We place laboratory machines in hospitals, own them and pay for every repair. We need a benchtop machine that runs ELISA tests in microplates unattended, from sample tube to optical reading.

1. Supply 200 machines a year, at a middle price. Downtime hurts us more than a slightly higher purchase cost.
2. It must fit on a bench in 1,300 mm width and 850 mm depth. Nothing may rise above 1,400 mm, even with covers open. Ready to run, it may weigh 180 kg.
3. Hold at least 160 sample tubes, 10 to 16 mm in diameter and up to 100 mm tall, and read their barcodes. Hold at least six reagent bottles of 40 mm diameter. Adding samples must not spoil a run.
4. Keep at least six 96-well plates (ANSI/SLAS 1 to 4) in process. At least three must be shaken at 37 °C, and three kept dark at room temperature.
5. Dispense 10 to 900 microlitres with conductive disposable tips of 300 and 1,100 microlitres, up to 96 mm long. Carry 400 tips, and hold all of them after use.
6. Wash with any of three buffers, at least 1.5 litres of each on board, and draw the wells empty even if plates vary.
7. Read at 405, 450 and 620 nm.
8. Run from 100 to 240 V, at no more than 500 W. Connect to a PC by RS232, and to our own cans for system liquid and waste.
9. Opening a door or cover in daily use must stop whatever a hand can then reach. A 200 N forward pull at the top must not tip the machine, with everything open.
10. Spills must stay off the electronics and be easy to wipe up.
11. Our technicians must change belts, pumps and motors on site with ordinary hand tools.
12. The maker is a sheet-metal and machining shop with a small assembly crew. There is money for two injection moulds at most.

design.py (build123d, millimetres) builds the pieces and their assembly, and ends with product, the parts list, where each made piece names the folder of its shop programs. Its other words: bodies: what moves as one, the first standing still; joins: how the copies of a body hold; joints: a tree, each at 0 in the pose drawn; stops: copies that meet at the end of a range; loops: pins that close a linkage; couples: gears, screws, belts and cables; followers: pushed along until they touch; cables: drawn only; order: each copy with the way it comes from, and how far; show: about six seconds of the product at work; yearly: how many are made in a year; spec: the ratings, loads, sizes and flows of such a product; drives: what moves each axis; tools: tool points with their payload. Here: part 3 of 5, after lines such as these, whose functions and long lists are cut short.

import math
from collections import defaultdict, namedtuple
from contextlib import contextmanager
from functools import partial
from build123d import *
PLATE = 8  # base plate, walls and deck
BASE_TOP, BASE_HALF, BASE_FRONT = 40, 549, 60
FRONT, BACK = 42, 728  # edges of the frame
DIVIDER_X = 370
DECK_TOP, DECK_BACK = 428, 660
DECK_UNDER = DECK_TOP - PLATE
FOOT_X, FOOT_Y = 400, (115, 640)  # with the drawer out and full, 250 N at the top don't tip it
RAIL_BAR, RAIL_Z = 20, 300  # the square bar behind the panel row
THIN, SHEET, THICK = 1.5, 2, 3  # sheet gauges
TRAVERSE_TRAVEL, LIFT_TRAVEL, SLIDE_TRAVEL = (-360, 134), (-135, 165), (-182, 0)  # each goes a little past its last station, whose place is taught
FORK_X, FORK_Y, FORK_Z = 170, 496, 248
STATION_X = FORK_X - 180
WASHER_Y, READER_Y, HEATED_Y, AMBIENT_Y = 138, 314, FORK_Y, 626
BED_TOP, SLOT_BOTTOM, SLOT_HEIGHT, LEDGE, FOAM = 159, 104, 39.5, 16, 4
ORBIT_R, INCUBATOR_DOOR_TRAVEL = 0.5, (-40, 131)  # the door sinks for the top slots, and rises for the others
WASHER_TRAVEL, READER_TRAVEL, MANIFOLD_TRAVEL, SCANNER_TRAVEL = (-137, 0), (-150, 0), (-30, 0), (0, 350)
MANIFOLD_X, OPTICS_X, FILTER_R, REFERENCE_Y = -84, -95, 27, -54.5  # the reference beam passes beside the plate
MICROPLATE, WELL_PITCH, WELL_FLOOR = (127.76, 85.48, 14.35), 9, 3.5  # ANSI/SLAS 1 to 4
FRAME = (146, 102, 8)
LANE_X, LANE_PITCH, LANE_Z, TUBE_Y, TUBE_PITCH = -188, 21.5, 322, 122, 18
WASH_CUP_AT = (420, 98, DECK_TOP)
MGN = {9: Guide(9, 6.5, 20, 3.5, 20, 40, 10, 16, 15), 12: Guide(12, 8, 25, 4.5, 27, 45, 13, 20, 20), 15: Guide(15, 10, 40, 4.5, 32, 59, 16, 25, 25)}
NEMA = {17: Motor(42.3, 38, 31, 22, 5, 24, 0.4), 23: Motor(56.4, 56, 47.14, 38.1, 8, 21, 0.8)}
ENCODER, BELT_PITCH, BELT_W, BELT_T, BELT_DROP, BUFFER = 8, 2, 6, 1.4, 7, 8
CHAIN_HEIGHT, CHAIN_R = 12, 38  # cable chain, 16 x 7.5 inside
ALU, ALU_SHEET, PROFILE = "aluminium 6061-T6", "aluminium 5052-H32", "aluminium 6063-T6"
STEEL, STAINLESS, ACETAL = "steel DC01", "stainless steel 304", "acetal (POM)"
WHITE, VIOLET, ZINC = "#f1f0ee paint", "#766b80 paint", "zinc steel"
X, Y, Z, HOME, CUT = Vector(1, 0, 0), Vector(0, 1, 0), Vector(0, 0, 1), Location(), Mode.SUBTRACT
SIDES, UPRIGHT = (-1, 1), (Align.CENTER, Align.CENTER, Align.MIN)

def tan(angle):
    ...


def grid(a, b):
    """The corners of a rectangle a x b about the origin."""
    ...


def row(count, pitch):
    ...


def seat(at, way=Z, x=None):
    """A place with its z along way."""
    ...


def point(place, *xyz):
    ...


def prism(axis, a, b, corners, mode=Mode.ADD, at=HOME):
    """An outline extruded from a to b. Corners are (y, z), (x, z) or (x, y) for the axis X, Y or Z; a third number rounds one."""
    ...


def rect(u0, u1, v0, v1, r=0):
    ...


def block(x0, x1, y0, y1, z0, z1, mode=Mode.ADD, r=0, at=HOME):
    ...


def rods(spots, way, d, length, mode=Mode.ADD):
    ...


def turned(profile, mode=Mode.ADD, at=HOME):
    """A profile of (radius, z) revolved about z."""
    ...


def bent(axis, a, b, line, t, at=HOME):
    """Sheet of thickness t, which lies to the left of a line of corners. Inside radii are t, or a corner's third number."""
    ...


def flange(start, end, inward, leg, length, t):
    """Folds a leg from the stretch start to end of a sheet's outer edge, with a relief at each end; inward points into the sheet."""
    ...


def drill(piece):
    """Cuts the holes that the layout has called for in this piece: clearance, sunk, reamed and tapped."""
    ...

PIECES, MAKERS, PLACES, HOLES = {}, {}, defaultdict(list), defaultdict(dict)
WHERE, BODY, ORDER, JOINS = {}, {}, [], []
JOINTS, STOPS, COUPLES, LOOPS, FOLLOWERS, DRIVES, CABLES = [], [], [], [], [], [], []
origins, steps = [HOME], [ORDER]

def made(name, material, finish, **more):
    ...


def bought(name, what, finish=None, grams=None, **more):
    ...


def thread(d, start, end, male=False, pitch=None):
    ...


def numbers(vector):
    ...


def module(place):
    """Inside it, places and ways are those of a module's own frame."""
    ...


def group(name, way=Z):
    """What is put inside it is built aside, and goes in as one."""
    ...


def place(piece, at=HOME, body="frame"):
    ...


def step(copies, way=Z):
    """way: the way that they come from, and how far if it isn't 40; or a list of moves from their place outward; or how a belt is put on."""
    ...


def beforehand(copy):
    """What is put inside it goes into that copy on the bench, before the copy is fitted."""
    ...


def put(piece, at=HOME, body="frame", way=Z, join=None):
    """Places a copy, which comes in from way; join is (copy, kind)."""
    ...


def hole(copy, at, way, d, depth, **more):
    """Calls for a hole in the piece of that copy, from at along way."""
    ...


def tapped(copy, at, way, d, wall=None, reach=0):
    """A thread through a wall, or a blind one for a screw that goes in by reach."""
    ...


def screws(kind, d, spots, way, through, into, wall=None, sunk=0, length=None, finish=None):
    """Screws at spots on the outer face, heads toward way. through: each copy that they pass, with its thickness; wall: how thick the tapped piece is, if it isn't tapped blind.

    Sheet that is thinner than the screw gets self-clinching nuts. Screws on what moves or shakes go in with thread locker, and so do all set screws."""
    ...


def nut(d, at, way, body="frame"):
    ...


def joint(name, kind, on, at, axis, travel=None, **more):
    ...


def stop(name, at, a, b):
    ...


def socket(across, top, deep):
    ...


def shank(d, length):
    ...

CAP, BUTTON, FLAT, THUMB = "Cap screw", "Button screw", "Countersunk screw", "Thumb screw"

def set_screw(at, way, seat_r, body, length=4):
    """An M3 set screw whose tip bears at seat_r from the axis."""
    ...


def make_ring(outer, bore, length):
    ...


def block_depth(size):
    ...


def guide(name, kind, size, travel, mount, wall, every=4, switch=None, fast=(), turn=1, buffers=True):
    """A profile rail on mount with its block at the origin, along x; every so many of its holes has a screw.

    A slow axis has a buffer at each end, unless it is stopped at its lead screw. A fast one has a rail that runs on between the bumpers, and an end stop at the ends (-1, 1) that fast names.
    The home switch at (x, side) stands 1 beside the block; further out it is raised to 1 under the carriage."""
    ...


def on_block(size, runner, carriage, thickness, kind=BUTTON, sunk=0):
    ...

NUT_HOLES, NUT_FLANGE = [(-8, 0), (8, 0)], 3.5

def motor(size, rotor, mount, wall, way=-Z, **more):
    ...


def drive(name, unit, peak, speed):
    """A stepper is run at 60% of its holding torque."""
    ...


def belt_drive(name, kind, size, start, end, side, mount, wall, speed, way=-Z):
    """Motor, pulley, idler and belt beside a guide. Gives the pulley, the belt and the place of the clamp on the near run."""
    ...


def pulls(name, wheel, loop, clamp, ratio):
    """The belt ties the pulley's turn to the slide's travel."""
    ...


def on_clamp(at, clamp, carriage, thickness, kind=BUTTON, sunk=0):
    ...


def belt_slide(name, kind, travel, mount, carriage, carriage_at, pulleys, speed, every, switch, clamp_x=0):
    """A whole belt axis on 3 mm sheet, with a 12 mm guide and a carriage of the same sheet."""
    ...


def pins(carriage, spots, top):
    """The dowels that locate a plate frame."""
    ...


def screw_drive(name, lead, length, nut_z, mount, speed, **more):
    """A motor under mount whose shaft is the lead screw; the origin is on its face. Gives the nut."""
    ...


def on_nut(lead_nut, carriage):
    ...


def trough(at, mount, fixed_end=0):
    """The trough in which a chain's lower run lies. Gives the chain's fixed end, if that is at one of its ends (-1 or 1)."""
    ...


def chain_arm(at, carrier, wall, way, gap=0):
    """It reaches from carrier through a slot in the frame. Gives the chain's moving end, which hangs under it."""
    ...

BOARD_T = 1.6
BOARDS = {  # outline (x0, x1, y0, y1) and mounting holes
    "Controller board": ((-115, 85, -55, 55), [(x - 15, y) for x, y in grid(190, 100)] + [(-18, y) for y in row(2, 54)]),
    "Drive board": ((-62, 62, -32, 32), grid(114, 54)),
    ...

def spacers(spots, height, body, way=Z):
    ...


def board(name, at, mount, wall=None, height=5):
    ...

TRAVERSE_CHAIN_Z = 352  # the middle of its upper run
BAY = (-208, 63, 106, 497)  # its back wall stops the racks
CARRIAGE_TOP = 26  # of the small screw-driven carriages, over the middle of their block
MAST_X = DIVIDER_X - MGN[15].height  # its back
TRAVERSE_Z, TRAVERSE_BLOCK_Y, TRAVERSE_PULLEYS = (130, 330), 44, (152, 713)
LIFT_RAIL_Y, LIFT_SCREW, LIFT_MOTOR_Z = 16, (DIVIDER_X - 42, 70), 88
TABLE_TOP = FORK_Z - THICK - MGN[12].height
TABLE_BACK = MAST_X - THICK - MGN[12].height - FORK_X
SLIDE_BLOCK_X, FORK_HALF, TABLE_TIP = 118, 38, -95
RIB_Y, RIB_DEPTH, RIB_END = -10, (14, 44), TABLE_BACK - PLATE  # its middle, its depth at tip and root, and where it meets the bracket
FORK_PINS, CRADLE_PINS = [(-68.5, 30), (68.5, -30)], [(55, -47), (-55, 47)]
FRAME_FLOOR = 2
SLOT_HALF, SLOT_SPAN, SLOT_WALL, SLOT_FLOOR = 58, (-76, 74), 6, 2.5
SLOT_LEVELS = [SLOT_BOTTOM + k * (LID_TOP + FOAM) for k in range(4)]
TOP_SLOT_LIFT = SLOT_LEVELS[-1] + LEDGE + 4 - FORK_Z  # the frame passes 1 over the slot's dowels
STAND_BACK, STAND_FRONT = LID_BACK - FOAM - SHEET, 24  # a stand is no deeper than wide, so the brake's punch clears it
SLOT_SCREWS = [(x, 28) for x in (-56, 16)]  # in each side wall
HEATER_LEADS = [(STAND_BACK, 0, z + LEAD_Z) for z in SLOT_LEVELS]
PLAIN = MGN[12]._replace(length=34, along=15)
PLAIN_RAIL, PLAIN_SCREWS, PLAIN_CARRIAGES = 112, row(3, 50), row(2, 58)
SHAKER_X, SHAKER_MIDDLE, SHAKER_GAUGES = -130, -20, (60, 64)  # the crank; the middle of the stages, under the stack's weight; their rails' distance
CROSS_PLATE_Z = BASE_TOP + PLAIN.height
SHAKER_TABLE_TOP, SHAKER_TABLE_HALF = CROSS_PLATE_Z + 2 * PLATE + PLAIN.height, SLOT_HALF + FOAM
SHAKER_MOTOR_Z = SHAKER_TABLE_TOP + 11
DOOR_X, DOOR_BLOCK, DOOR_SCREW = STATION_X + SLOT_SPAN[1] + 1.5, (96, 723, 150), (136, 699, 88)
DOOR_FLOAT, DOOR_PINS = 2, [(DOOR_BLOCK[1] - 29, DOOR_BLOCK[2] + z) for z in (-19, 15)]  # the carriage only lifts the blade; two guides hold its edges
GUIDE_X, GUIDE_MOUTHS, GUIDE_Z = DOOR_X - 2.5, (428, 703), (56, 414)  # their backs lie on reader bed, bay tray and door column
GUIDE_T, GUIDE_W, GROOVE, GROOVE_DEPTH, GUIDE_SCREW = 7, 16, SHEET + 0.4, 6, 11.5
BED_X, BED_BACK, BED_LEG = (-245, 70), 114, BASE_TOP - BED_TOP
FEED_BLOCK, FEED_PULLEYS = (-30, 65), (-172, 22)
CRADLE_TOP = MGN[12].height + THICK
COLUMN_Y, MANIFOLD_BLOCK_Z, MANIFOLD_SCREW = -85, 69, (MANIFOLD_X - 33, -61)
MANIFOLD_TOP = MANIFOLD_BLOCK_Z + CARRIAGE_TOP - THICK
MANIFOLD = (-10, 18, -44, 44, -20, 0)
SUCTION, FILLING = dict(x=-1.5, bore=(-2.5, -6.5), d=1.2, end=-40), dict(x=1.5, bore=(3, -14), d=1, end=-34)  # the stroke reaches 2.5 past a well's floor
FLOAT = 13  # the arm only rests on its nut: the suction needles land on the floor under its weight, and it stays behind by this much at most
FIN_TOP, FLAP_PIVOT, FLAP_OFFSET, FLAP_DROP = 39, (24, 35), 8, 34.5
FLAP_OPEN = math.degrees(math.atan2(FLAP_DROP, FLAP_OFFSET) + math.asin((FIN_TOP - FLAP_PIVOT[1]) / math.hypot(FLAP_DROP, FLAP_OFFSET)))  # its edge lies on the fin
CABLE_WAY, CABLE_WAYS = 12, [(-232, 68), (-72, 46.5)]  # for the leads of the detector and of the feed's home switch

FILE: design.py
@bought("Reader grommet", f"slit rubber grommet for a hole of {CABLE_WAY} in sheet of {THICK}, bore 3.2", "black rubber", 0.8, material="rubber EPDM")
def make_reader_grommet():  # it goes round the lead once the plug is through, and keeps the lamp's stray light out of the chamber
    with BuildPart() as p:
        r = CABLE_WAY / 2
        turned([(1.6, 1.2), (r + 1.5, 1.2), (r + 1.5, 0), (r, 0), (r, -THICK), (r + 0.7, -THICK), (r - 0.2, -THICK - 1.2), (1.6, -THICK - 1.2)])
    return p.part


@made("Cradle", STAINLESS, "stainless steel")
def make_cradle():
    with BuildPart() as p:
        x = FEED_BLOCK[0]
        low = CRADLE_TOP - THICK
        prism(Z, low, CRADLE_TOP, [(-92, -51, 4), (68, -51, 4), (68, -41, 4), (-76, -41, 4), (-76, 41, 4), (76, 41, 4), (76, 58), (x + 24, 58, 4), (x + 16, 80), (x + 11, 94, 2), (x - 11, 94, 2), (x - 16, 80), (-92, 58, 4)])
        flange((45, 58, low), (76, 58, low), -Y, Z, FIN_TOP - low, THICK)
        prism(Y, 54, 59, [(76, 26), (76, FIN_TOP), (62, FIN_TOP)], CUT)
        drill("Cradle")
    return p.part


PRIME_TROUGH, PRIME_POCKET = (-8, 8, -49, 49, 0, 16), (-6, 6, -38, 38, 2, 16)


@made("Prime trough", ACETAL, "white plastic")
def make_prime_trough():  # it rides on the washer's cradle; the manifold is primed into it, and its suction needles empty it
    with BuildPart() as p:
        block(*PRIME_TROUGH, r=2)
        block(*PRIME_POCKET, CUT, 3.5)
        drill("Prime trough")
    return p.part


SPILL_RIM, SPILL_WALL, SPILL_DRAIN, SPILL_BOSSES = 7, 1.5, (-180, -20), [(-120, 0), (40, 0)]


def spill_outline(inset=0):
    """It lies under all of the plate's way, and steps aside for the home switch."""
    x0, x1, y0, y1, r = -225 + inset, 66 - inset, -55.5 + inset, 50.5 - inset, 5 - inset
    return [(x0, y0, r), (x1, y0, r), (x1, y1 - 9, r), (-44 - inset, y1 - 9, 2), (-44 - inset, y1, r), (x0, y1, r)]


@made("Spill tray", "PA12", "grey plastic")
def make_spill_tray():  # it takes what overflows a strip, 160 ml, and drains it through the bed by a tube 8 x 5
    with BuildPart() as p:
        prism(Z, 0, SPILL_RIM, spill_outline())
        prism(Z, SPILL_WALL, SPILL_RIM, spill_outline(SPILL_WALL), CUT)
        rods([(x, y, 0) for x, y in SPILL_BOSSES], Z, 9, SPILL_RIM)
        turned([(0, 0), (3.5, 0), (3.5, -6), (3, -6), (3, -16), (2.5, -18), (0, -18)], at=Pos(SPILL_DRAIN))
        rods([(*SPILL_DRAIN, SPILL_WALL)], -Z, 4, 20, CUT)
        drill("Spill tray")
    return p.part


@bought("Leak sensor", "optical leak sensor 24 x 12 x 8 with mounting ear, 24 V NPN", "#3a3f4a plastic", 6)
def make_leak_sensor():  # its ear lies on a boss, and its prism stands 0.3 over the floor; when that is wet the controller stops the wash pump
    with BuildPart() as p:
        block(-30, -6, -6, 6, SPILL_WALL + 0.3 - SPILL_RIM, 3, r=2)
        block(-8, 4.5, -4.5, 4.5, 0, 1.5, r=2)
        rods([(0, 0, 0)], Z, 3.4, 1.5, CUT)
    return p.part


@made("Board roof", ALU_SHEET, "aluminium")
def make_board_roof():  # leads spills from the deck past the drive board
    with BuildPart() as p:
        x = BED_X[0] - THICK
        bent(Y, -45, 95, [(x - 50, -25.5), (x, -20.5), (x, -6)], THIN)
        drill("Board roof")
    return p.part


@bought("Float screw", f"shoulder screw 4 x {FLOAT + THICK}, M3", "stainless steel", 2, threads=[thread(3, (0, 0, 0), (0, 0, -3), True)])
def make_float_screw():
    with BuildPart() as p:
        top = FLOAT + THICK
        turned([*shank(3, 3), (1.5, 0), (2, 0), (2, top), (3.5, top), (3.5, top + 3), (0, top + 3)])
        socket(2, top + 3, 1.8)
    return p.part


@made("Manifold arm", STAINLESS, "stainless steel")
def make_manifold_arm():
    with BuildPart() as p:
        x, y, top = MANIFOLD_X, COLUMN_Y + MGN[9].height, MANIFOLD_TOP + THICK
        prism(Z, MANIFOLD_TOP, top, [(MANIFOLD_SCREW[0] - 14, y, 3), (x + 13, y), (x + 13, y + 12), (x + 19, y + 24), (x + 19, 41, 4), (x - 11, 41, 4), (x - 11, -47, 6), (MANIFOLD_SCREW[0] - 14, -47, 3)])
        flange((x - 13, y, top), (x + 13, y, top), Y, -Z, CARRIAGE_TOP + 14, THICK)
        with BuildSketch(Plane.XY.offset(MANIFOLD_TOP)):
            with Locations(MANIFOLD_SCREW):
                Circle(5.4)
                SlotCenterToCenter(2 * NUT_HOLES[1][0], 4.4)
        extrude(amount=THICK, mode=CUT)
        drill("Manifold arm")
    return p.part


@bought("Jack screw", "ISO4026 M5x12", "stainless steel")
def make_jack_screw():
    with BuildPart() as p:
        turned([*shank(5, 12), (2.5, 0), (0, 0)])
        socket(2.5, 0, 3)
    return p.part


@made("Manifold", "acrylic", "clear")
def make_manifold():
    with BuildPart() as p:
        block(*MANIFOLD, r=1)
        drill("Manifold")
    return p.part


def needle_length(kind):
    return kind["bore"][1] - 1.5 - kind["end"]


@made("Suction needle", "stainless steel 316", "stainless steel")
def make_suction_needle():
    return make_ring(SUCTION["d"], SUCTION["d"] - 0.4, needle_length(SUCTION))


@made("Filling needle", "stainless steel 316", "stainless steel")
def make_filling_needle():
    return make_ring(FILLING["d"], FILLING["d"] - 0.4, needle_length(FILLING))


SPIGOT_D = 3  # for silicone tube 4 x 2.5, as all wash and waste lines are


@bought("Hose barb", "hose barb M5 with seal, PVDF, for tube 4 x 2.5", "white plastic", 1, threads=[thread(5, (0, 0, 0), (0, 0, -5), True)])
def make_hose_barb():
    with BuildPart() as p:
        turned([(0.9, -5), (2.5, -5), (2.5, 0), (3.7, 0), (3.7, 4), (1.3, 4), (1.3, 7), (SPIGOT_D / 2, 7), (1.2, 11), (0.9, 11)])
    return p.part


@bought("Port plug", "screw plug M5 with seal, PVDF", "white plastic", 0.5, threads=[thread(5, (0, 0, 0), (0, 0, -5), True)])
def make_port_plug():
    with BuildPart() as p:
        turned([*shank(5, 5), (2.5, 0), (3.7, 0), (3.7, 3), (0, 3)])
        socket(2.5, 3, 2)
    return p.part


@bought("Tube coupling", "quick-release tube coupling on a pillar, M6, polypropylene", "white plastic", 10, threads=[thread(6, (0, 0, 0), (0, 0, -10), True)])
def make_tube_coupling():
    with BuildPart() as p:
        turned([*shank(6, 10), (3, 0), (5, 0), (5, 38), (9, 38), (9, 50), (6, 52), (6, 58), (8, 58), (8, 64), (5, 66), (5, 86), (0, 86)])
        rods([(0, 0, 80), (0, 0, 44)], -X, SPIGOT_D, 14)
    return p.part


YOKE_HALF, YOKE_BACK, YOKE_ARMS = 8, (-59, -52), ((49, 0, 8), (52, 34.5, 45.5))  # each arm's end, underside and top; the plate passes between them
YOKE_TOP, DIODE_ROOM, REFERENCE_ROOM, HOOD_Z = YOKE_ARMS[1][2], 1.5, 3, 60
BEAM_STOP, END_LENS, BALL, BALL_LEDGE = 1.6, 6, 8, 7
BALL_Z = YOKE_ARMS[1][1] + BALL / 2
HOOD_Y, BEAMS = (-61, BED_BACK - 1), [*row(8, WELL_PITCH), REFERENCE_Y]
HOOD_LIP, CORNER_GAP = 48, 0.2
HOOD_POSTS, POST_PROFILE = [(-120, 105), (-30, 105)], [(0, 0), (4.5, 0), (5, 0.5), (5, HOOD_Z - 0.5), (4.5, HOOD_Z), (0, HOOD_Z)]


@made("Optics yoke", ALU, "black anodised aluminium")
def make_optics_yoke():  # fibres, beam stops, so they can't shift against each other
    with BuildPart() as p:
        (back, throat), (short, _, floor), (long, roof, top) = YOKE_BACK, *YOKE_ARMS
        prism(X, -YOKE_HALF, YOKE_HALF, [(back, 0), (short, 0), (short, floor), (throat, floor, 3.5), (throat, roof, 3.5), (long, roof), (long, top), (back, top)])
        block(-6, 6, -39, 39, top - DIODE_ROOM, top, CUT, 3.5)
        block(-6, 6, REFERENCE_Y - 3.2, REFERENCE_Y + 3.8, top - REFERENCE_ROOM, top, CUT, 3.2)
        drill("Optics yoke")
    return p.part


@bought("Ball lens", "ball lens 8, N-BK7, focal length 5.9", "clear", 0.7, material="glass")
def make_ball_lens():
    with BuildPart() as p:
        Sphere(BALL / 2)
    return p.part


FIBRES = "glass fibre bundle, 1 into 9, with end lenses"


@bought("Fibre head", FIBRES + ": head", "black plastic", 12)
def make_fibre_head():
    with BuildPart() as p:
        block(-3, 3, REFERENCE_Y - 3, 35, -22, -7, r=2.5)
        block(-3, 3, -35, 35, -7, 0, r=2.5)
        rods([(0, REFERENCE_Y, -7)], Z, 5, 7)
        rods([(0, y, 0) for y in BEAMS], Z, 2.9, END_LENS)
    return p.part


@bought("Fibre ferrule", FIBRES + ": M6 ferrule", "stainless steel", 4, threads=[thread(6, (0, 0, 0), (0, 0, -11), True)])
def make_fibre_ferrule():
    with BuildPart() as p:
        turned([*shank(6, 11), (3, 0), (3.6, 0), (3.6, 12), (0, 12)])
    return p.part


@bought("Lamp", "halogen lamp 24 V 10 W in a vented aluminium holder with heat filter and lens, M12x1", "aluminium", 35, threads=[thread(12, (0, 0, 0), (0, 0, -8), True)])
def make_lamp():
    with BuildPart() as p:
        turned([(0, -6), (4, -6), (4, -8), (6, -8), (6, 0), *[(r, z + dz) for z in range(0, 36, 6) for r, dz in ((13, 0), (13, 3), (10, 3), (10, 6))], (0, 36)])
    return p.part


@made("Reader hood", ALU_SHEET, "black anodised aluminium")
def make_reader_hood():  # only a light cover: it carries none of the optics
    with BuildPart() as p:
        x0, x1, (y0, y1), top, corner = BED_X[0], FLAP_PIVOT[0] + FLAP_OFFSET + 2 * THIN, HOOD_Y, HOOD_Z + THIN, 2 * THIN
        bent(X, x0 + corner, x1 - corner, [(y1, 0), (y1, top), (y0, top), (y0, 0)], THIN)
        bent(Y, y0 + corner, y1 - corner, [(x1, HOOD_LIP), (x1, top), (x0, top), (x0, 0)], THIN)
        for y in (y0, y1 - THIN):  # under the bends' reliefs the sides run on to the ends, and the ends lap over them
            block(x0 + THIN + CORNER_GAP, x1 - THIN - CORNER_GAP, y, y + THIN, 0, top - corner)
        for x, low in ((x0, 0), (x1 - THIN, HOOD_LIP)):
            block(x, x + THIN, y0, y1, low, top - corner)
        drill("Reader hood")
    return p.part


FLAP_Y = (HOOD_Y[0] + THIN + 0.25, HOOD_Y[1] - THIN - 0.25)


@made("Reader flap", ALU_SHEET, "black anodised aluminium")
def make_reader_flap():
    """The origin is on its pivot. Its weight shuts it against the hood's end before the first strip is read."""
    with BuildPart() as p:
        face = FLAP_OFFSET + THIN
        prism(X, FLAP_OFFSET, face, rect(*FLAP_Y, -FLAP_DROP, 16))
        for y, inward in zip(FLAP_Y, (Y, -Y)):
            flange((face, y, -6), (face, y, 6), inward, -X, face + 5, THIN)
        drill("Reader flap")
    return p.part


@made("Hood post", ALU, "aluminium")
def make_hood_post():
    with BuildPart() as p:
        turned(POST_PROFILE)
        drill("Hood post")
    return p.part


WHEEL_X, WHEEL_Z, LAMP_X = -60, 80, -30
WHEEL_PROFILE = [(2.5, 0), (6.5, 0), (7, 0.5), (7, 8), (35, 8), (35, 13), (2.5, 13)]


def optics_bracket(name, low):
    """It hangs under the bed. The upright's inner face is on x = 0, and the foot points that way."""
    with BuildPart() as p:
        top = BED_TOP - THICK
        bent(Y, -36, 36, [(THICK, low), (THICK, top), (-24, top)], THICK)
        drill(name)
    return p.part


@made("Wheel bracket", STEEL, "black paint")
def make_wheel_bracket():
    return optics_bracket("Wheel bracket", WHEEL_Z - 22)


@made("Lamp bracket", STEEL, "black paint")
def make_lamp_bracket():
    return optics_bracket("Lamp bracket", WHEEL_Z + FILTER_R - 14)


@made("Filter wheel", ALU, "black anodised aluminium")
def make_filter_wheel():
    with BuildPart() as p:
        turned(WHEEL_PROFILE)
        drill("Filter wheel")
    return p.part

@bought("Filter", "interference filter 12.5 x 4 (405, 450, 492, 550, 620 and 690 nm)", "#3f6fd0 glass", 1.2, material="glass")
def make_filter():
    with BuildPart() as p:
        rods([(0, 0, 0)], Z, 12.5, 4)
    return p.part


UNIT_EARS = [(0, -46), (0, 46)]


def ears():
    """The mounting plate of a bought unit."""
    block(-14, 14, -52, 52, 0, 3, r=5)
    rods([(x, y, 0) for x, y in UNIT_EARS], Z, 4.5, 3, CUT)


def make_pump(head):
    with BuildPart() as p:
        ears()
        block(-12, 12, -25, 30, 3, 14)
        rods([(0, -36, 28)], Y, 32, 44)
        block(-head / 2, head / 2, 8, 38, 10, 56, r=4)
        rods([(x, 23, 56) for x in (-9, 9)], Z, SPIGOT_D, 10)
    return p.part


for name in ("Wash pump", "Waste pump"):
    bought(name, "diaphragm liquid pump 24 V 8 W, 0.6 l/min, on rubber mounts", "#2f3338 plastic", 210)(partial(make_pump, 36))
bought("Vacuum pump", "diaphragm vacuum pump 24 V 15 W, 400 mbar, on rubber mounts, with exhaust filter", "aluminium", 300)(partial(make_pump, 46))


@bought("Valve block", "manifold with four 2-way solenoid valves, PEEK and EPDM, 24 V 10 W", "#c9a35a plastic", 190)
def make_valve_block():
    with BuildPart() as p:
        ears()
        block(-14, 14, -39, 39, 3, 22)
        rods([(0, y, 22) for y in row(4, 19)], Z, 17, 32)
        rods([(-14, y, 13) for y in row(4, 19)], -X, SPIGOT_D, 9)
        rods([(14, 0, 13)], X, SPIGOT_D, 9)
    return p.part


@bought("Vacuum trap", "vacuum trap 0.4 l with float switch and dip tube, polypropylene", "#e8ecec plastic", 140, material="PP")
def make_vacuum_trap():
    with BuildPart() as p:
        ears()
        turned([(0, 3), (32, 3), (32, 130), (35, 130), (35, 148), (0, 148)])
        rods([(0, y, 148) for y in row(3, 18)], Z, SPIGOT_D, 10)
    return p.part


# ---------------------------------------------------------------- rack bay

SCANNER_BLOCK, SCANNER_TOP = (-310, 70), RAIL_Z + THICK
LANES, LANE_DEPTH, LANE_FLOOR = 12, 4, 6
RACK_HALF, RACK_WALL, RACK_FLOOR, RACK_HEIGHT, RACK_TUBES, DRAFT = 10.5, 2, (4.5, 6.5), 56, 20, 0.6


@made("Scanner bed", STEEL, ZINC)
def make_scanner_bed():
    with BuildPart() as p:
        bent(X, -358, 84, [(FRONT, RAIL_Z + RAIL_BAR), (FRONT, RAIL_Z), (119, RAIL_Z)], THICK)
        drill("Scanner bed")
    return p.part


@made("Scanner carriage", STEEL, ZINC)
def make_scanner_carriage():
    with BuildPart() as p:
        z = MGN[12].height
        prism(Z, z, z + THICK, [(-28, -21), (15, -21, 3), (15, 29, 3), (-11, 29, 2), (-11, 15, 2), (-28, 15)])
        flange((-28, -21, z), (-28, 15, z), X, Z, 88, THICK)
        drill("Scanner carriage")
    return p.part


SCANNER_HOLES = [(-10, -14), (10, 14)]


@bought("Scanner", "barcode scanner module, 5 V 1 W, serial port at 3.3 V logic level", "#23355c plastic", 45, threads=[thread(3, (x, y, 0), (x, y, 5)) for x, y in SCANNER_HOLES])
def make_scanner():
    with BuildPart() as p:
        block(-17, 17, -22, 22, 0, 22, r=3)
        block(-12, 12, -16, 16, 21, 22, CUT, 2)
        rods([(x, y, 0) for x, y in SCANNER_HOLES], Z, 3, 5, CUT)
    return p.part


LANE_FOOT, BAY_LIP, PARTITION_Y = 4, LANE_Z - 0.5, 16
BAY_FLOOR = LANE_Z - LANE_FLOOR - LANE_FOOT
BAY_INSIDE = (BAY[0] + SHEET, BAY[1] - SHEET, BAY[2] + SHEET, BAY[3] - SHEET)


@made("Bay tray", STAINLESS, "stainless steel")
def make_bay_tray():  # with lip and back welded in all round it holds 0.4 l; its right wall runs on to the door, and parts the bay from the plate transport
    with BuildPart() as p:
        (x0, x1, y0, y1), low, high = BAY, BAY_FLOOR - SHEET, DECK_UNDER - SHEET
        bent(Y, y0, y1, [(x0 - 18, high), (x0, high), (x0, low), (x1, low), (x1, high), (x1 + 18, high)], SHEET)
        prism(X, x1 - SHEET, x1, [(y0, BAY_LIP), (PARTITION_Y, BAY_LIP, 3), (PARTITION_Y, high - 5, 3), (y0, high - 5)])
        drill("Bay tray")
    return p.part


def bay_end(top):
    with BuildPart() as p:
        x0, x1, *_ = BAY_INSIDE
        prism(Y, 0, SHEET, [(x0, BAY_FLOOR, SHEET), (x1, BAY_FLOOR, SHEET), (x1, top), (x0, top)])
    return p.part


@made("Bay lip", STAINLESS, "stainless steel")
def make_bay_lip():  # the racks slide in over it
    return bay_end(BAY_LIP)


@made("Bay back", STAINLESS, "stainless steel")
def make_bay_back():
    return bay_end(LANE_Z + 22)


LANE_PLAY = (0.5, 0.5, 0.3, 1)  # left, right, front and rear: the racks' magnets draw the plate to the front, and it grows to the rear when warm
HORN, GUTTERS = 12, (8, 3)
LANE_SPAN = (BAY_INSIDE[2] + GUTTERS[0], BAY_INSIDE[3] - GUTTERS[1])


@made("Lane plate", ACETAL, "black plastic")
def make_lane_plate():  # four horns place it in the tray, and a spill runs under it between them; it lifts out to be wiped
    with BuildPart() as p:
        x0, x1, y0, y1 = [edge - s * play for edge, s, play in zip(BAY_INSIDE, 2 * SIDES, LANE_PLAY)]
        front, back = LANE_SPAN
        prism(Z, LANE_Z - LANE_FLOOR, LANE_Z, [(x0, y0, 2), (x0 + HORN, y0, 2), (x0 + 2 * HORN, front, 6), (x1 - 2 * HORN, front, 6), (x1 - HORN, y0, 2), (x1, y0, 2),
                                               (x1, y1, 2), (x1 - HORN, y1, 2), (x1 - 2 * HORN, back, 6), (x0 + 2 * HORN, back, 6), (x0 + HORN, y1, 2), (x0, y1, 2)])
        for k in range(LANES):
            x = LANE_X + k * LANE_PITCH
            block(x - 7.5, x + 7.5, front + 2, back - 2, LANE_Z, LANE_Z + LANE_DEPTH, r=5)
        drill("Lane plate")
    return p.part


@bought("Lane foot", f"push-in foot 10 x {LANE_FOOT}, nylon, for a hole of 4", "black plastic", 0.4, material="PA6")
def make_lane_foot():
    with BuildPart() as p:
        turned([(0, -LANE_FOOT), (4, -LANE_FOOT), (5, 0), (2.04, 0), (2.04, 6), (1.6, 7), (0, 7)])
    return p.part


@bought("Weld stud", "capacitor discharge weld stud ISO 13918 PT M3x10, stainless", "stainless steel", 0.6, material=STAINLESS, threads=[thread(3, (0, 0, 1), (0, 0, 10), True)])
def make_weld_stud():  # it needs no hole in the tray's floor
    with BuildPart() as p:
        turned([(0, 0), (2.25, 0), (2.25, 1), (1.5, 1), (1.5, 9.64), (1.14, 10), (0, 10)])
    return p.part


RACK_FRONT, RACK_END, RACK_CORNER = -26, BAY[3] - SHEET - TUBE_Y, 3
RACK_KEY = -14  # a wall closes the groove here, so a rack goes in one way round only
RACK_MAGNET_Y = RACK_END - 15  # its mate in the lane lies 1 further in, and they hold the rack home by 5 N
LANE_MAGNET_Y = TUBE_Y + RACK_MAGNET_Y + 1
MAGNET_SEAT, MAGNET_DEPTH = 7.8, 4  # the magnets, 8 +-0.1 across, are pressed in
MAGNET_POCKET, CRUSH_RIBS, CRUSH_RIB_R, CRUSH_D = 8.4, 6, 0.6, 7.7  # in a rack they sit between ribs, which give before the filled boss cracks


def rack_outline(half):
    """Both ends lead a rack in between its neighbours."""
    side = [(half - RACK_CORNER, RACK_FRONT), (half, RACK_FRONT + RACK_CORNER), (half, RACK_END - 8), (half - 0.8, RACK_END)]
    return side + [(-x, y) for x, y in side[::-1]]


def rack_hollows(half):
    """The groove that runs on the lanes' ribs, and the pocket before its key: half the width, start and end of each."""
    return [(half - RACK_WALL, RACK_KEY, RACK_END + 1), (half - RACK_WALL - 1.5, RACK_FRONT + RACK_WALL, RACK_KEY - RACK_WALL)]


def rack_foot(half):
    """The floor with its groove, the magnet's boss and the grip. The origin is under the first tube."""
    (under, floor), lean = RACK_FLOOR, tan(DRAFT)
    with BuildSketch() as outline:
        Polygon(*rack_outline(half), align=None)
    extrude(outline.sketch, amount=floor, taper=DRAFT)
    with BuildSketch() as hollows:
        for inner, y0, y1 in rack_hollows(half):
            with Locations((0, (y0 + y1) / 2)):
                Rectangle(2 * inner, y1 - y0)
    extrude(hollows.sketch, amount=under, taper=2 * DRAFT, mode=CUT)
    with Locations((0, RACK_MAGNET_Y, floor)):
        Cone(6.1, 6, MAGNET_DEPTH, align=UPRIGHT)
    rods([(0, RACK_MAGNET_Y, under)], Z, MAGNET_POCKET, MAGNET_DEPTH, CUT)
    with Locations((0, RACK_MAGNET_Y, under)):
        with PolarLocations(CRUSH_D / 2 + CRUSH_RIB_R, CRUSH_RIBS):
            Cone(CRUSH_RIB_R - MAGNET_DEPTH / 2 * lean, CRUSH_RIB_R + MAGNET_DEPTH / 2 * lean, MAGNET_DEPTH, align=UPRIGHT)
    grip = min(half - 3.5, 15)
    prism(X, -grip, grip, [(RACK_FRONT + y, z) for y, z in ((floor * lean, floor), (3, floor), (2.5, 34), (0.5, 34))])


def rack_cups(spots, bore, wall, rise):
    lean = rise * tan(DRAFT)
    with Locations([(0, y, RACK_FLOOR[1]) for y in spots]):
        Cone(bore / 2 + wall, bore / 2 + wall - lean, rise, align=UPRIGHT)
        Cone(bore / 2, bore / 2 + lean, rise, align=UPRIGHT, mode=CUT)


@made("Sample rack", "PP-GF30", "black plastic")
def make_sample_rack():
    """Each cup takes a tube of 14 to 16, or a thinner one in a sleeve, and has a window for its barcode."""
    with BuildPart() as p:
        cups = [k * TUBE_PITCH for k in range(RACK_TUBES)]
        rack_foot(RACK_HALF)
        rack_cups(cups, 16.1, 2.25, RACK_HEIGHT - RACK_FLOOR[1])
        with BuildSketch(Plane.YZ.offset(-RACK_HALF)):
            with Locations([(y, 0) for y in cups]):
                Polygon((-2.5, 14), (2.5, 14), (3.2, RACK_HEIGHT), (-3.2, RACK_HEIGHT), align=None)
        extrude(amount=RACK_HALF, mode=CUT)
    return p.part


@made("Reagent rack", "PP-GF30", "grey plastic")
def make_reagent_rack():
    """It takes three lanes, and seven bottles of 40."""
    with BuildPart() as p:
        rack_foot(LANE_PITCH + RACK_HALF)
        rack_cups([25 + 50 * k for k in range(7)], 40.6, 2.25, 40)
    return p.part


def tube_sleeve(bore):
    """It centres a thin tube in a cup; its lips keep its slit in the cup's window."""
    with BuildPart() as p:
        turned([(bore / 2, 0), (7.4, 0), (7.9, 2), (7.9, 54), (bore / 2 + 0.2, 54), (bore / 2, 52)])
        block(-9.8, -7, -2.9, 2.9, 42, 54)
        block(-10, 0, -1.75, 1.75, 8, 54, CUT)
    return p.part


@made("Wide sleeve", "PA12", "grey plastic")
def make_wide_sleeve():  # for tubes of 12 and 13
    return tube_sleeve(13.3)


@made("Narrow sleeve", "PA12", "grey plastic")
def make_narrow_sleeve():  # for tubes of 10 and 11
    return tube_sleeve(11.3)


def make_sample_tube(d, length):
    with BuildPart() as p:
        r = d / 2 - 0.1
        turned([(0, 0), (r - 2.9, 0), (r, 4), (r, length), (r - 0.9, length), (r - 0.9, 5), (0, 1.5)])
    return p.part


for name, d, length, grams in (("Sample tube", 16, 100, 6), ("Sample tube 13", 13, 100, 5), ("Sample tube 10", 10, 75, 2)):
    bought(name, f"sample tube {d} x {length}", "#e6c66a plastic", grams, material="PS", prop=True)(partial(make_sample_tube, d, length))


@bought("Tip tray", "tray of 96 conductive pipette tips, 300 microlitres", "#26384f plastic", 50, material="PP", prop=True)
def make_tip_tray():
    with BuildPart() as p:
        length, width, _ = MICROPLATE
        block(-length / 2, length / 2, -width / 2, width / 2, 0, 3, r=4)
        spots = [(x, y, 0) for x in row(12, WELL_PITCH) for y in row(8, WELL_PITCH)]
        with Locations([(x, y, -19) for x, y, _ in spots]):
            Cone(0.6, 3.6, 56)
        with Locations([(x, y, 4) for x, y, _ in spots]):  # 0.1 tight on the tip cone
            Cone(2.1, 2.55, 10, mode=CUT)
    return p.part


# ---------------------------------------------------------------- supply and controls

TRAY_Y, BAY_Z = 634, 502


@made("Board tray", STEEL, ZINC)
def make_board_tray():
    with BuildPart() as p:
        y, top = TRAY_Y - SHEET, 573
        bent(X, -450, 450, [(y, top), (y, DECK_TOP), (DECK_BACK, DECK_TOP)], SHEET)
        flange((-115, y, top), (40, y, top), -Z, Y.rotate(Axis.X, -5), 64, SHEET)  # a roof: it leads a leak of the syringe past fuses, relays and controller
        drill("Board tray")
    return p.part


SUPPLY_EARS = [(x, y) for x, y in grid(230, 80)]


@bought("Power supply", "enclosed power supply 100-240 V in, 24 V 18 A 430 W out, with fan and covered terminals", "aluminium", 1000)
def make_power_supply():
    with BuildPart() as p:
        block(-107.5, 107.5, -57.5, 57.5, 0, 41, r=2)
        block(-122, 122, -50, 50, 0, 2, r=3)
        rods([(x, y, 0) for x, y in SUPPLY_EARS], Z, 4.5, 2, CUT)
        rods([(50, 0, 39)], Z, 56, 2, CUT)
    return p.part


@bought("Safety relay", "safety relay with guided make and break contacts, coil 24 V 1 W, 10 A", "yellow plastic", 120)
def make_safety_relay():
    with BuildPart() as p:
        ears()
        block(-14, 14, -36, 36, 3, 52, r=2)
    return p.part


@bought("Fuse block", "fuse block with two blade fuses 10 A, 32 V, covered terminals", "black plastic", 45)
def make_fuse_block():
    with BuildPart() as p:
        ears()
        block(-14, 14, -36, 36, 3, 24, r=2)
        for y in (-9, 9):
            block(-9.5, 9.5, y - 2.5, y + 2.5, 24, 30, r=1)
    return p.part


FAN_HOLES = grid(71.5, 71.5)


@bought("Fan", "fan 80 x 25, 24 V 2 W, with M4 inserts", "black plastic", 80, threads=[thread(4, (x, y, 0), (x, y, 8)) for x, y in FAN_HOLES])
def make_fan():
    with BuildPart() as p:
        block(-40, 40, -40, 40, 0, 25, r=4)
        turned([(16, 0), (38, 0), (38, 25), (16, 25)], CUT)
        with Locations((0, 0, 12.5)):
            with PolarLocations(27, 7):
                Box(23, 16, 1.2, rotation=(40, 0, 0))
        rods([(x, y, 0) for x, y in FAN_HOLES], Z, 4, 8, CUT)
    return p.part


def make_panel_unit(width, height, depth, mouths):
    """A unit behind the rear cover whose face stands in a cut-out; two screws go into inserts in its flange."""
    with BuildPart() as p:
        block(-width / 2, width / 2, -height / 2, height / 2, -3, depth, r=1.5)
        block(-width / 2 - 10, width / 2 + 10, -6, 6, 0, 5, r=3)
        rods([(x, 0, 0) for x in row(2, width + 11)], Z, 3, 5, CUT)
        for x0, x1, y0, y1 in mouths:
            block(x0, x1, y0, y1, -3, 8, CUT, 2)
    return p.part


REAR_UNITS = {  # what it is, its place on the rear cover, width, height, depth, mouths, grams
    "Mains inlet": ("mains inlet IEC 60320 C14 with switch, two fuses 6.3 A and filter, 250 V", (-400, 500), 28, 48, 45, [(-12, 12, -21, -4), (-9, 9, 8, 20)], 70),
    "Level socket": ("keyed panel socket, 4 poles, for the level switches of the system liquid and waste cans", (-230, 120), 18, 18, 25, [(-6, 6, -6, 6)], 10),
    "Drain port": ("panel plate with a quick coupling for tube 8 x 5", (WASH_CUP_AT[0], 120), 22, 22, 25, [(-7, 7, -7, 7)], 15),
    "Spill port": ("panel plate with a quick coupling for tube 8 x 5", (STATION_X + SPILL_DRAIN[0], 66), 22, 22, 25, [(-7, 7, -7, 7)], 15),
    "Liquid ports": ("panel plate with two quick couplings for system liquid and waste", (-320, 120), 50, 22, 25, [(-19, -7, -6, 6), (7, 19, -6, 6)], 25),
}
for name, (what, _, width, height, depth, mouths, grams) in REAR_UNITS.items():
    bought(name, what, "black plastic", grams, threads=[thread(3, (x, 0, 0), (x, 0, 5)) for x in row(2, width + 11)])(partial(make_panel_unit, width, height, depth, mouths))

SERIAL_AT, JACK_PITCH, JACK = (100, 590), 24.99, dict(d=2.845, pitch=0.635)  # DE-9, with posts 4-40 UNC


@bought("Serial socket", "D-sub 9 panel socket with lead, RS232", "black plastic", 8, threads=[thread(start=(x, 0, 0), end=(x, 0, 5), **JACK) for x in row(2, JACK_PITCH)])
def make_serial_socket():
    with BuildPart() as p:
        block(-15.4, 15.4, -6.25, 6.25, 0, 5, r=1)
        block(-9.6, 9.6, -5.4, 5.4, 5, 14, r=2)
        prism(Z, -6, 0, [(-7.5, -3.95, 2.5), (7.5, -3.95, 2.5), (8.9, 3.95, 2.5), (-8.9, 3.95, 2.5)])
        rods([(x, y, -6) for count, y in ((5, 1.42), (4, -1.42)) for x in row(count, 2.77)], Z, 1.1, 4, CUT)
        rods([(x, 0, 0) for x in row(2, JACK_PITCH)], Z, JACK["d"], 5, CUT)
    return p.part


@bought("Jack post", "D-sub jack post 4-40 UNC", "nickel", 0.8, material="brass C260", threads=[thread(start=(0, 0, 0), end=(0, 0, -6.35), male=True, **JACK)])
def make_jack_post():
    with BuildPart() as p:
        with BuildSketch():
            RegularPolygon(2.38, 6, major_radius=False, rotation=30)
        extrude(amount=4)
        rods([(0, 0, 0)], -Z, JACK["d"], 6.35)
        rods([(0, 0, 4)], -Z, JACK["d"], 3.4, CUT)
    return p.part


# ---------------------------------------------------------------- layout, in the order of assembly

base = put("Base plate")
for x in (-FOOT_X, FOOT_X):
    for y in FOOT_Y:
        tapped(base, (x, y, BASE_TOP - PLATE), Z, 10, PLATE)
        put("Foot", Pos(x, y, BASE_TOP - PLATE), way=-Z)


def upright(name, x):
    dowels = [Vector(x + PLATE / 2, y, BASE_TOP) for y in (110, 660)]
    for at in dowels:
        hole(base, at, -Z, 3.98, PLATE, ream=True)
        put("Dowel 4x16", Pos(at - Z * PLATE), join=(base, "press"))
    copy = put(name, Pos(x, 0, 0))
    for at in dowels:
        hole(copy, at, Z, 4.1, 10, blind=10)
    screws(CAP, 4, [(x + PLATE / 2, y, BASE_TOP - PLATE) for y in (70, 280, 490, 700)], -Z, {base: PLATE}, copy, length=16)
    return copy


divider = upright("Divider", DIVIDER_X)

# Plate transport
TRAVERSE_GUIDES = [seat((DIVIDER_X, FORK_Y + TRAVERSE_BLOCK_Y, z), -X, Y) for z in TRAVERSE_Z]
with module(TRAVERSE_GUIDES[0]):
    wheel, loop, clamp_at = belt_drive("traverse", "Traverse", 15, *[y - FORK_Y - TRAVERSE_BLOCK_Y for y in TRAVERSE_PULLEYS], -1, divider, PLATE, 200)
    clamp = put("Belt clamp", clamp_at, "traverse")
    pulls("traverse", wheel, loop, clamp, -360 / (30 * BELT_PITCH))
traverse_blocks = []
for at in TRAVERSE_GUIDES:
    with module(at):
        traverse_blocks.append(guide("traverse", "Traverse", 15, TRAVERSE_TRAVEL, divider, PLATE, 3, not traverse_blocks and (TRAVERSE_TRAVEL[0], 1), SIDES))
transport_board = board("Drive board", seat((DIVIDER_X + PLATE, 262, 250), X, Y), divider, PLATE)
with group("mast", -X):
    mast = put("Mast", Pos(MAST_X, FORK_Y, 0), "traverse")
    LIFT_GUIDE = seat((MAST_X - THICK, FORK_Y + LIFT_RAIL_Y, TABLE_TOP - 24), -X, Z)
    with module(LIFT_GUIDE):
        runner = guide("lift", "Lift", 12, LIFT_TRAVEL, mast, THICK, 4, (LIFT_TRAVEL[0], -1))
    with module(Pos(LIFT_SCREW[0], FORK_Y + LIFT_SCREW[1], LIFT_MOTOR_Z)):
        lead_nut = screw_drive("lift", 4, 325, TABLE_TOP - THICK - LIFT_MOTOR_Z, mast, 80)
    DRIVES[-1].update(rated=48, peak=80)  # its driver is set to 0.35 A: in a jam it stalls before the fork yields, and the encoder reports it
    with module(Pos(FORK_X, FORK_Y, TABLE_TOP)):
        with group("lift bracket", -X):
            bracket, rib = put("Lift bracket", body="lift"), put("Lift rib", body="lift", way=-X)
            screws(BUTTON, 4, [(TABLE_BACK, RIB_Y, -THICK - z) for z in (6, RIB_DEPTH[1] - 6)], X, {bracket: PLATE}, rib, length=20)
    with module(LIFT_GUIDE):
        on_block(12, runner, bracket, PLATE, CAP, 3.3)
    with module(Pos(FORK_X, FORK_Y, TABLE_TOP)):
        table = put("Lift table", body="lift", way=Z * 200)
        screws(BUTTON, 4, [(x, RIB_Y, 0) for x in (-60, 0, 60, 120)], Z, {table: THICK}, rib, length=12)
        screws(BUTTON, 4, [(RIB_END + PLATE / 2, y, 0) for y in (LIFT_RAIL_Y, 39)], Z, {table: THICK}, bracket, length=12)
    on_nut(lead_nut, table)
    with module(Pos(FORK_X + SLIDE_BLOCK_X, FORK_Y, TABLE_TOP)):
        fork = belt_slide("slide", "Slide", SLIDE_TRAVEL, table, "Fork", Pos(-SLIDE_BLOCK_X, 0, FORK_Z - TABLE_TOP), (19, SLIDE_TRAVEL[0] - 22), 120, 3, -25, -2)
    next(j for j in JOINTS if j["name"] == "slide")["after"] = {"incubator door": INCUBATOR_DOOR_TRAVEL[0], "lift": TOP_SLOT_LIFT}
    with module(Pos(FORK_X, FORK_Y, FORK_Z)), beforehand(fork):
        for x, y in FORK_PINS:
            tapped(fork, (x, y, 0), -Z, 3, THICK)
            put("Locating pin", Pos(x, y, 0), "slide")
for at, runner in zip(TRAVERSE_GUIDES, traverse_blocks):
    with module(at):
        on_block(15, runner, mast, THICK)
with module(TRAVERSE_GUIDES[0]):
    on_clamp(clamp_at, clamp, mast, THICK)
traverse_chain = (trough(seat((DIVIDER_X + PLATE, 515, TRAVERSE_CHAIN_Z - 2 * CHAIN_R - CHAIN_HEIGHT / 2), Z, -Y), divider, 1),
                  chain_arm(seat((MAST_X + 3, FORK_Y - 2, TRAVERSE_CHAIN_Z + CHAIN_HEIGHT / 2), Z, -Y), mast, THICK, [X * 40, -Y * 90], 3))


def load_plate(at, carrier, way):
    """A microplate in its frame, set down on carrier."""
    with module(at), group(f"plate {len(PLACES['Plate frame']) + 1}", way):
        frame = put("Plate frame", body=BODY[carrier], join=(carrier, "rests"))
        for spots, d, mouth in ((FORK_PINS, 4.3, 7.5), (CRADLE_PINS, 3.3, 5)):  # the fork's pins find it from 3 aside
            for x, y in spots:
                hole(frame, (x, y, 0), Z, d, FRAME[2], sink=(mouth, 0))
        for x, y in grid(MICROPLATE[0] - 3.5, MICROPLATE[1] - 3.5):  # what overflows the plate drains through the seat's corners
            hole(frame, (x, y, FRAME_FLOOR), -Z, 6, FRAME_FLOOR)
        put("Microplate", Pos(0, 0, FRAME_FLOOR), BODY[carrier], join=(frame, "rests"))


load_plate(Pos(FORK_X, FORK_Y, FORK_Z), fork, Z)

# Incubators: four heated slots on an orbital shaker, and four dark ones at room temperature
heaters = []


def stack(heated):
    """Four slots with their lids, pads and lagging. Gives the slots, and a spacer if they are held off the stand."""
    slots, rings = [], []
    with group("heated stack" if heated else "dark stack", Z * 180):
        for k, level in enumerate(SLOT_LEVELS):
            with module(Pos(0, 0, level)):
                slots.append(put("Incubator slot"))
                pins(slots[-1], CRADLE_PINS, LEDGE)
                if heated:
                    with beforehand(slots[-1]):
                        heaters.append(put("Heater", Pos(0, 0, SLOT_FLOOR), join=(slots[-1], "glue")))
                if k < (3 if heated else 1):
                    load_plate(Pos(0, 0, LEDGE), slots[-1], Z)
                lid = put("Slot lid", join=(slots[-1], "glue"))
                put("Slot pad", join=(lid, "glue"))
        put("Back insulation", way=-X, join=(lid, "glue"))
        for s in SIDES * heated:
            put("Insulation", Pos(0, s * (SLOT_HALF + FOAM / 2), 0), way=Y * s, join=(slots[1], "glue"))
            with module(seat((0, s * SLOT_HALF, 0), Y * s, X)):
                rings = spacers([(x, -s * (level + z), 0) for level in SLOT_LEVELS for x, z in SLOT_SCREWS], FOAM, "shaker table")
    return slots, rings[:1]


def fix_stack(stand_copy, slots, rings):
    for slot, level in zip(slots, SLOT_LEVELS):
        for s in SIDES:
            through = {stand_copy: SHEET, **dict.fromkeys(rings, FOAM)}
            screws(BUTTON, 3, [(x, s * (SLOT_HALF + sum(through.values())), level + z) for x, z in SLOT_SCREWS], Y * s, through, slot, SLOT_WALL)


def shaker_stage(name, gauge, mount, piece, at):
    """Two rails along x on mount, and the piece that rides on their four carriages."""
    runners = []
    for v in row(2, gauge):
        rail, pair = place("Shaker rail", Pos(0, v, 0), BODY[mount]), {place("Shaker block", Pos(u, v, 0), name): Pos(u, v, PLAIN.height + PLATE) for u in PLAIN_CARRIAGES}
        step([rail, *pair])
        screws(CAP, 3, [(u, v, PLAIN.rail_h - PLAIN.head) for u in PLAIN_SCREWS], Z, {rail: PLAIN.rail_h - PLAIN.head}, mount, PLATE)
        runners += pair.items()
    joint(name, "slide", BODY[mount], (0, v, PLAIN.rail_h), X)
    rider = put(piece, at, name)
    for runner, top in runners:
        screws(CAP, 3, [point(top, u, v, 0) for u, v in grid(PLAIN.along, PLAIN.across)], Z, {rider: PLATE}, runner, block_depth(12) - 0.3, 3.3)
    return rider


with module(Pos(STATION_X, HEATED_Y, 0)):
    with module(Pos(SHAKER_MIDDLE, 0, BASE_TOP)):
        cross_plate = shaker_stage("shaker cross", SHAKER_GAUGES[0], base, "Cross plate", Pos(0, 0, PLAIN.height))
    with module(seat((SHAKER_MIDDLE, 0, CROSS_PLATE_Z + PLATE), Z, Y)):
        shaker_table = shaker_stage("shaker table", SHAKER_GAUGES[1], cross_plate, "Shaker table", Rot(0, 0, -90) * Pos(-SHAKER_MIDDLE, 0, PLAIN.height + PLATE))
    CRANK_PIN = Vector(SHAKER_X + ORBIT_R, 0, SHAKER_TABLE_TOP)
    hole(shaker_table, CRANK_PIN, -Z, 13, PLATE, sink=(15.99, 5), ream=True)
    rings = [place("Bearing outer ring", Pos(CRANK_PIN - Z * 5), "shaker table"), place("Bearing inner ring", Pos(CRANK_PIN - Z * 5), "shaker")]
    step(rings)
    with group("shaker motor"):
        bracket = put("Shaker bracket", Pos(SHAKER_X, 0, 0))
        with module(seat((SHAKER_X, 0, SHAKER_MOTOR_Z), -Z, X)):
            drive("shaker", motor(17, "shaker", bracket, THICK), NEMA[17].torque, 5400)
            eccentric = put("Eccentric", Pos(ORBIT_R, 0, 4), "shaker")
            hole(eccentric, (0, 0, 4), Z, 5, 12, ream=True)
            tapped(eccentric, (7 + ORBIT_R, 0, 7.25), -X, 3, 7 + ORBIT_R)
            set_screw((0, 0, 7.25), X, 2, "shaker")
    JOINS += [[rings[0], shaker_table, "press"], [rings[1], eccentric, "press"]]
    LOOPS.append({"between": ["shaker", "shaker table"], "at": numbers(point(origins[-1], CRANK_PIN)), "axis": numbers(Z)})
    screws(BUTTON, 4, [(SHAKER_X + x, y, BASE_TOP + THICK) for x, y in grid(28, 94)], Z, {bracket: THICK}, base, PLATE)
    heated_stand = put("Incubator stand", body="shaker table")
    for s in SIDES:
        screws(BUTTON, 4, [(x, s * (SHAKER_TABLE_HALF + SHEET), SHAKER_TABLE_TOP - PLATE / 2) for x, _ in SLOT_SCREWS], Y * s, {heated_stand: SHEET}, shaker_table, length=10)
    first = len(BODY)
    slots, rings = stack(True)
    BODY.update(dict.fromkeys(list(BODY)[first:], "shaker table"))
    fix_stack(heated_stand, slots, rings)
    for lead in HEATER_LEADS:
        put("Grommet", seat(lead, X), "shaker table", -X, (heated_stand, "snap"))
with module(Pos(STATION_X, AMBIENT_Y, 0)):
    with group("dark incubator"):
        dark_stand = put("Dark stand")
        fix_stack(dark_stand, *stack(False))
    feet = [(x, SLOT_HALF + 14) for x, _ in SLOT_SCREWS] + [(STAND_BACK - 12, y) for y in (-36, 36)]
    screws(BUTTON, 4, [(x, y, BASE_TOP + SHEET) for x, y in feet], Z, {dark_stand: SHEET}, base, PLATE)


#: lamp and filter wheel hang under the bed, fibres lead to the yoke's lower arm
def light_source(bed_copy):
    """Gives the lamp and the fibres' ferrule."""
    with group("filter wheel", -Z):
        bracket = put("Wheel bracket", Pos(WHEEL_X, 0, 0))
        with module(seat((WHEEL_X, 0, WHEEL_Z), X, Z)):
            drive("filter wheel", motor(17, "filter wheel", bracket, THICK), NEMA[17].torque, 360)
            with group("filters"):
                filter_wheel = put("Filter wheel", Pos(0, 0, 6), "filter wheel")
                for k in range(6):
                    at = Rot(0, 0, 60 * k) * Pos(FILTER_R, 0, 15)
                    hole(filter_wheel, point(at, 0, 0, 4), -Z, 10, 5, sink=(12.6, 4))
                    put("Filter", at, "filter wheel", join=(filter_wheel, "glue"))
            tapped(filter_wheel, (7, 0, 10), -X, 3, 7)
            set_screw((0, 0, 10), X, 2, "filter wheel")
            tapped(bracket, (FILTER_R, 0, 0), Z, 6, THICK)
            ferrule = put("Fibre ferrule", seat((FILTER_R, 0, 0), -Z), way=-Z)
    screws(BUTTON, 4, [(WHEEL_X - 14, y, BED_TOP) for y in (-26, 26)], Z, {bed_copy: THICK}, bracket, THICK)
    with group("lamp", -Y * 110):
        bracket = put("Lamp bracket", Pos(LAMP_X, 0, 0) * Rot(0, 0, 180))
        tapped(bracket, (LAMP_X, 0, WHEEL_Z + FILTER_R), -X, 12, THICK)
        lamp = put("Lamp", seat((LAMP_X, 0, WHEEL_Z + FILTER_R), X), way=X)
    screws(BUTTON, 4, [(LAMP_X + 14, y, BED_TOP) for y in (-26, 26)], Z, {bed_copy: THICK}, bracket, THICK)
    return lamp, ferrule


def feed(name, kind, travel, bed_copy, speed):
    """The belt axis that carries the plate along a bed. Gives its cradle, and the module's drive board."""
    with module(Pos(*FEED_BLOCK, 0)):
        cradle = belt_slide(name, kind, travel, bed_copy, "Cradle", Pos(-FEED_BLOCK[0], -FEED_BLOCK[1], 0), FEED_PULLEYS, speed, 2, 0)
    pins(cradle, CRADLE_PINS, CRADLE_TOP)
    load_plate(Pos(0, 0, CRADLE_TOP), cradle, Z)
    drive_board = board("Drive board", seat((BED_X[0] - THICK, 25, -55), -X, Y), bed_copy, THICK)
    roof = put("Board roof", way=-X)
    screws(BUTTON, 3, [(BED_X[0] - THICK - THIN, y, -11) for y in (-25, 75)], -X, {roof: THIN}, bed_copy, THICK)
    return cradle, drive_board


def fix_bed(bed_copy):
    screws(BUTTON, 4, [(x, y, BED_LEG + THICK) for x in (BED_X[0] - 16, BED_X[1] + 16) for y in (-50, 103)], Z, {bed_copy: THICK}, base, PLATE)

with module(Pos(STATION_X, READER_Y, BED_TOP)):
    with group("photometer"):
        reader_bed = put("Reader bed")
        with module(Pos(-STATION_X, 0, -BED_TOP)):
            lamp, ferrule = light_source(reader_bed)
        reader_cradle, reader_board = feed("reader feed", "Reader", READER_TRAVEL, reader_bed, 40)
        with module(Pos(OPTICS_X, 0, 0)):
            with group("optics", -X * 30):
                yoke, lens_floor = put("Optics yoke"), YOKE_TOP - DIODE_ROOM
                ledge = BALL_Z - math.sqrt(BALL ** 2 - BALL_LEDGE ** 2) / 2
                for y in BEAMS:
                    hole(yoke, (0, y, 0), Z, BEAM_STOP, YOKE_ARMS[0][2], sink=(3, END_LENS + 0.5))
                bore = YOKE_TOP - REFERENCE_ROOM - YOKE_ARMS[0][2]
                hole(yoke, (0, REFERENCE_Y, YOKE_TOP - REFERENCE_ROOM), -Z, 3, bore - 1, blind=bore - 0.5)
                for y in row(8, WELL_PITCH):
                    hole(yoke, (0, y, lens_floor), -Z, BALL_LEDGE, lens_floor - YOKE_ARMS[1][1], sink=(BALL + 0.1, round(lens_floor - ledge, 2)))
                    put("Ball lens", Pos(0, y, BALL_Z), way=Z * 15, join=(yoke, "glue"))
                detector = put("Detector board", Pos(0, 0, YOKE_TOP + BOARD_T) * Rot(180, 0, 0))
                screws(BUTTON, 3, [(x, y, YOKE_TOP + BOARD_T) for x, y in BOARDS["Detector board"][1]], Z, {detector: BOARD_T}, yoke, YOKE_TOP - YOKE_ARMS[1][1], length=8)
            screws(BUTTON, 3, [(0, y, -THICK) for y in (-43, 43)], -Z, {reader_bed: THICK}, yoke, YOKE_ARMS[0][2])
            fibre_head = put("Fibre head", way=[-Z * 12, -Y * 110], join=(yoke, "glue"))
            hole(reader_bed, (0, REFERENCE_Y, 0), -Z, 6, THICK)
        for x, y in CABLE_WAYS:
            hole(reader_bed, (x, y, 0), -Z, CABLE_WAY, THICK)
            put("Reader grommet", Pos(x, y, 0), way=Z * 6, join=(reader_bed, "snap"))
        posts = [put("Hood post", Pos(x, y, 0)) for x, y in HOOD_POSTS]
        for (x, y), post in zip(HOOD_POSTS, posts):
            screws(BUTTON, 4, [(x, y, -THICK)], -Z, {reader_bed: THICK}, post, length=10)
        with group("reader hood", Z * 70):
            reader_hood = put("Reader hood")
            with module(Pos(FLAP_PIVOT[0], 0, FLAP_PIVOT[1])):
                flap = put("Reader flap", Rot(0, -FLAP_OPEN, 0), "reader flap", -Z)
                for y, out in zip(FLAP_Y, (-Y, Y)):
                    hole(reader_hood, Y * y + out * 0.25, out, 4.2, THIN)
                    hole(flap, Y * y, -out, 3.2, THIN)
                    put("Shoulder screw", seat(Y * y, out), "reader flap", out * 15)
                    nut(3, Y * y - out * THIN, -out, "reader flap")
                joint("reader flap", "hinge", "frame", (0, 0, 0), Y, (0, round(FLAP_OPEN, 1)))
                stop("reader flap", round(FLAP_OPEN, 1), flap, reader_hood)
                FOLLOWERS.append({"joint": "reader flap", "between": [flap, reader_cradle], "toward": 1})
        for (x, y), post in zip(HOOD_POSTS, posts):
            screws(BUTTON, 4, [(x, y, HOOD_Z + THIN)], Z, {reader_hood: THIN}, post, length=10)
    fix_bed(reader_bed)


# The incubators' door
def door_guide(side, way):
    return put("Door guide", Pos(GUIDE_X + GUIDE_T / 2, GUIDE_MOUTHS[side > 0], sum(GUIDE_Z) / 2) * Rot(90 + 90 * side, 0, 0), way=way)


def fix_guide(copy, side, heights, mount, wall):
    screws(FLAT, 3, [(GUIDE_X + GUIDE_T, GUIDE_MOUTHS[side > 0] + side * GUIDE_SCREW, z) for z in heights], X, {copy: GUIDE_T}, mount, wall)


with group("incubator door", Z * 300):
    column = put("Door column")
    fix_guide(door_guide(1, X), 1, (70, 140, 330), column, THICK)
    DOOR_GUIDE = seat(DOOR_BLOCK, -Y, Z)
    with module(DOOR_GUIDE):
        runner = guide("incubator door", "Door", 12, INCUBATOR_DOOR_TRAVEL, column, THICK, 3, (0, -1))
    with module(Pos(DOOR_SCREW)):
        lead_nut = screw_drive("incubator door", 8, 235, DOOR_BLOCK[2] + CARRIAGE_TOP - THICK - DOOR_SCREW[2], column, 120)
    carriage = put("Door carriage", body="incubator door", way=Z * 150)
    with module(DOOR_GUIDE):
        on_block(12, runner, carriage, THICK)
    on_nut(lead_nut, carriage)
    blade = put("Incubator door", body="incubator door", way=[-Y * GROOVE_DEPTH, -X * 20])
    for y, z in DOOR_PINS:
        at = Vector(DOOR_X + SHEET + DOOR_FLOAT, y, z)
        hole(blade, at - X * DOOR_FLOAT, -X, 4.1, SHEET, ream=True)
        tapped(carriage, at, X, 3, THICK)
        put("Door pin", seat(at, -X), "incubator door", -X * 20)
screws(BUTTON, 4, [(DOOR_BLOCK[0] + x, DOOR_BLOCK[1] - 45, BASE_TOP + THICK) for x in (-18, 7)], Z, {column: THICK}, base, PLATE)
front_guide = door_guide(-1, [-Y * GROOVE_DEPTH, X * 20])
fix_guide(front_guide, -1, (70, 140), reader_bed, THICK)
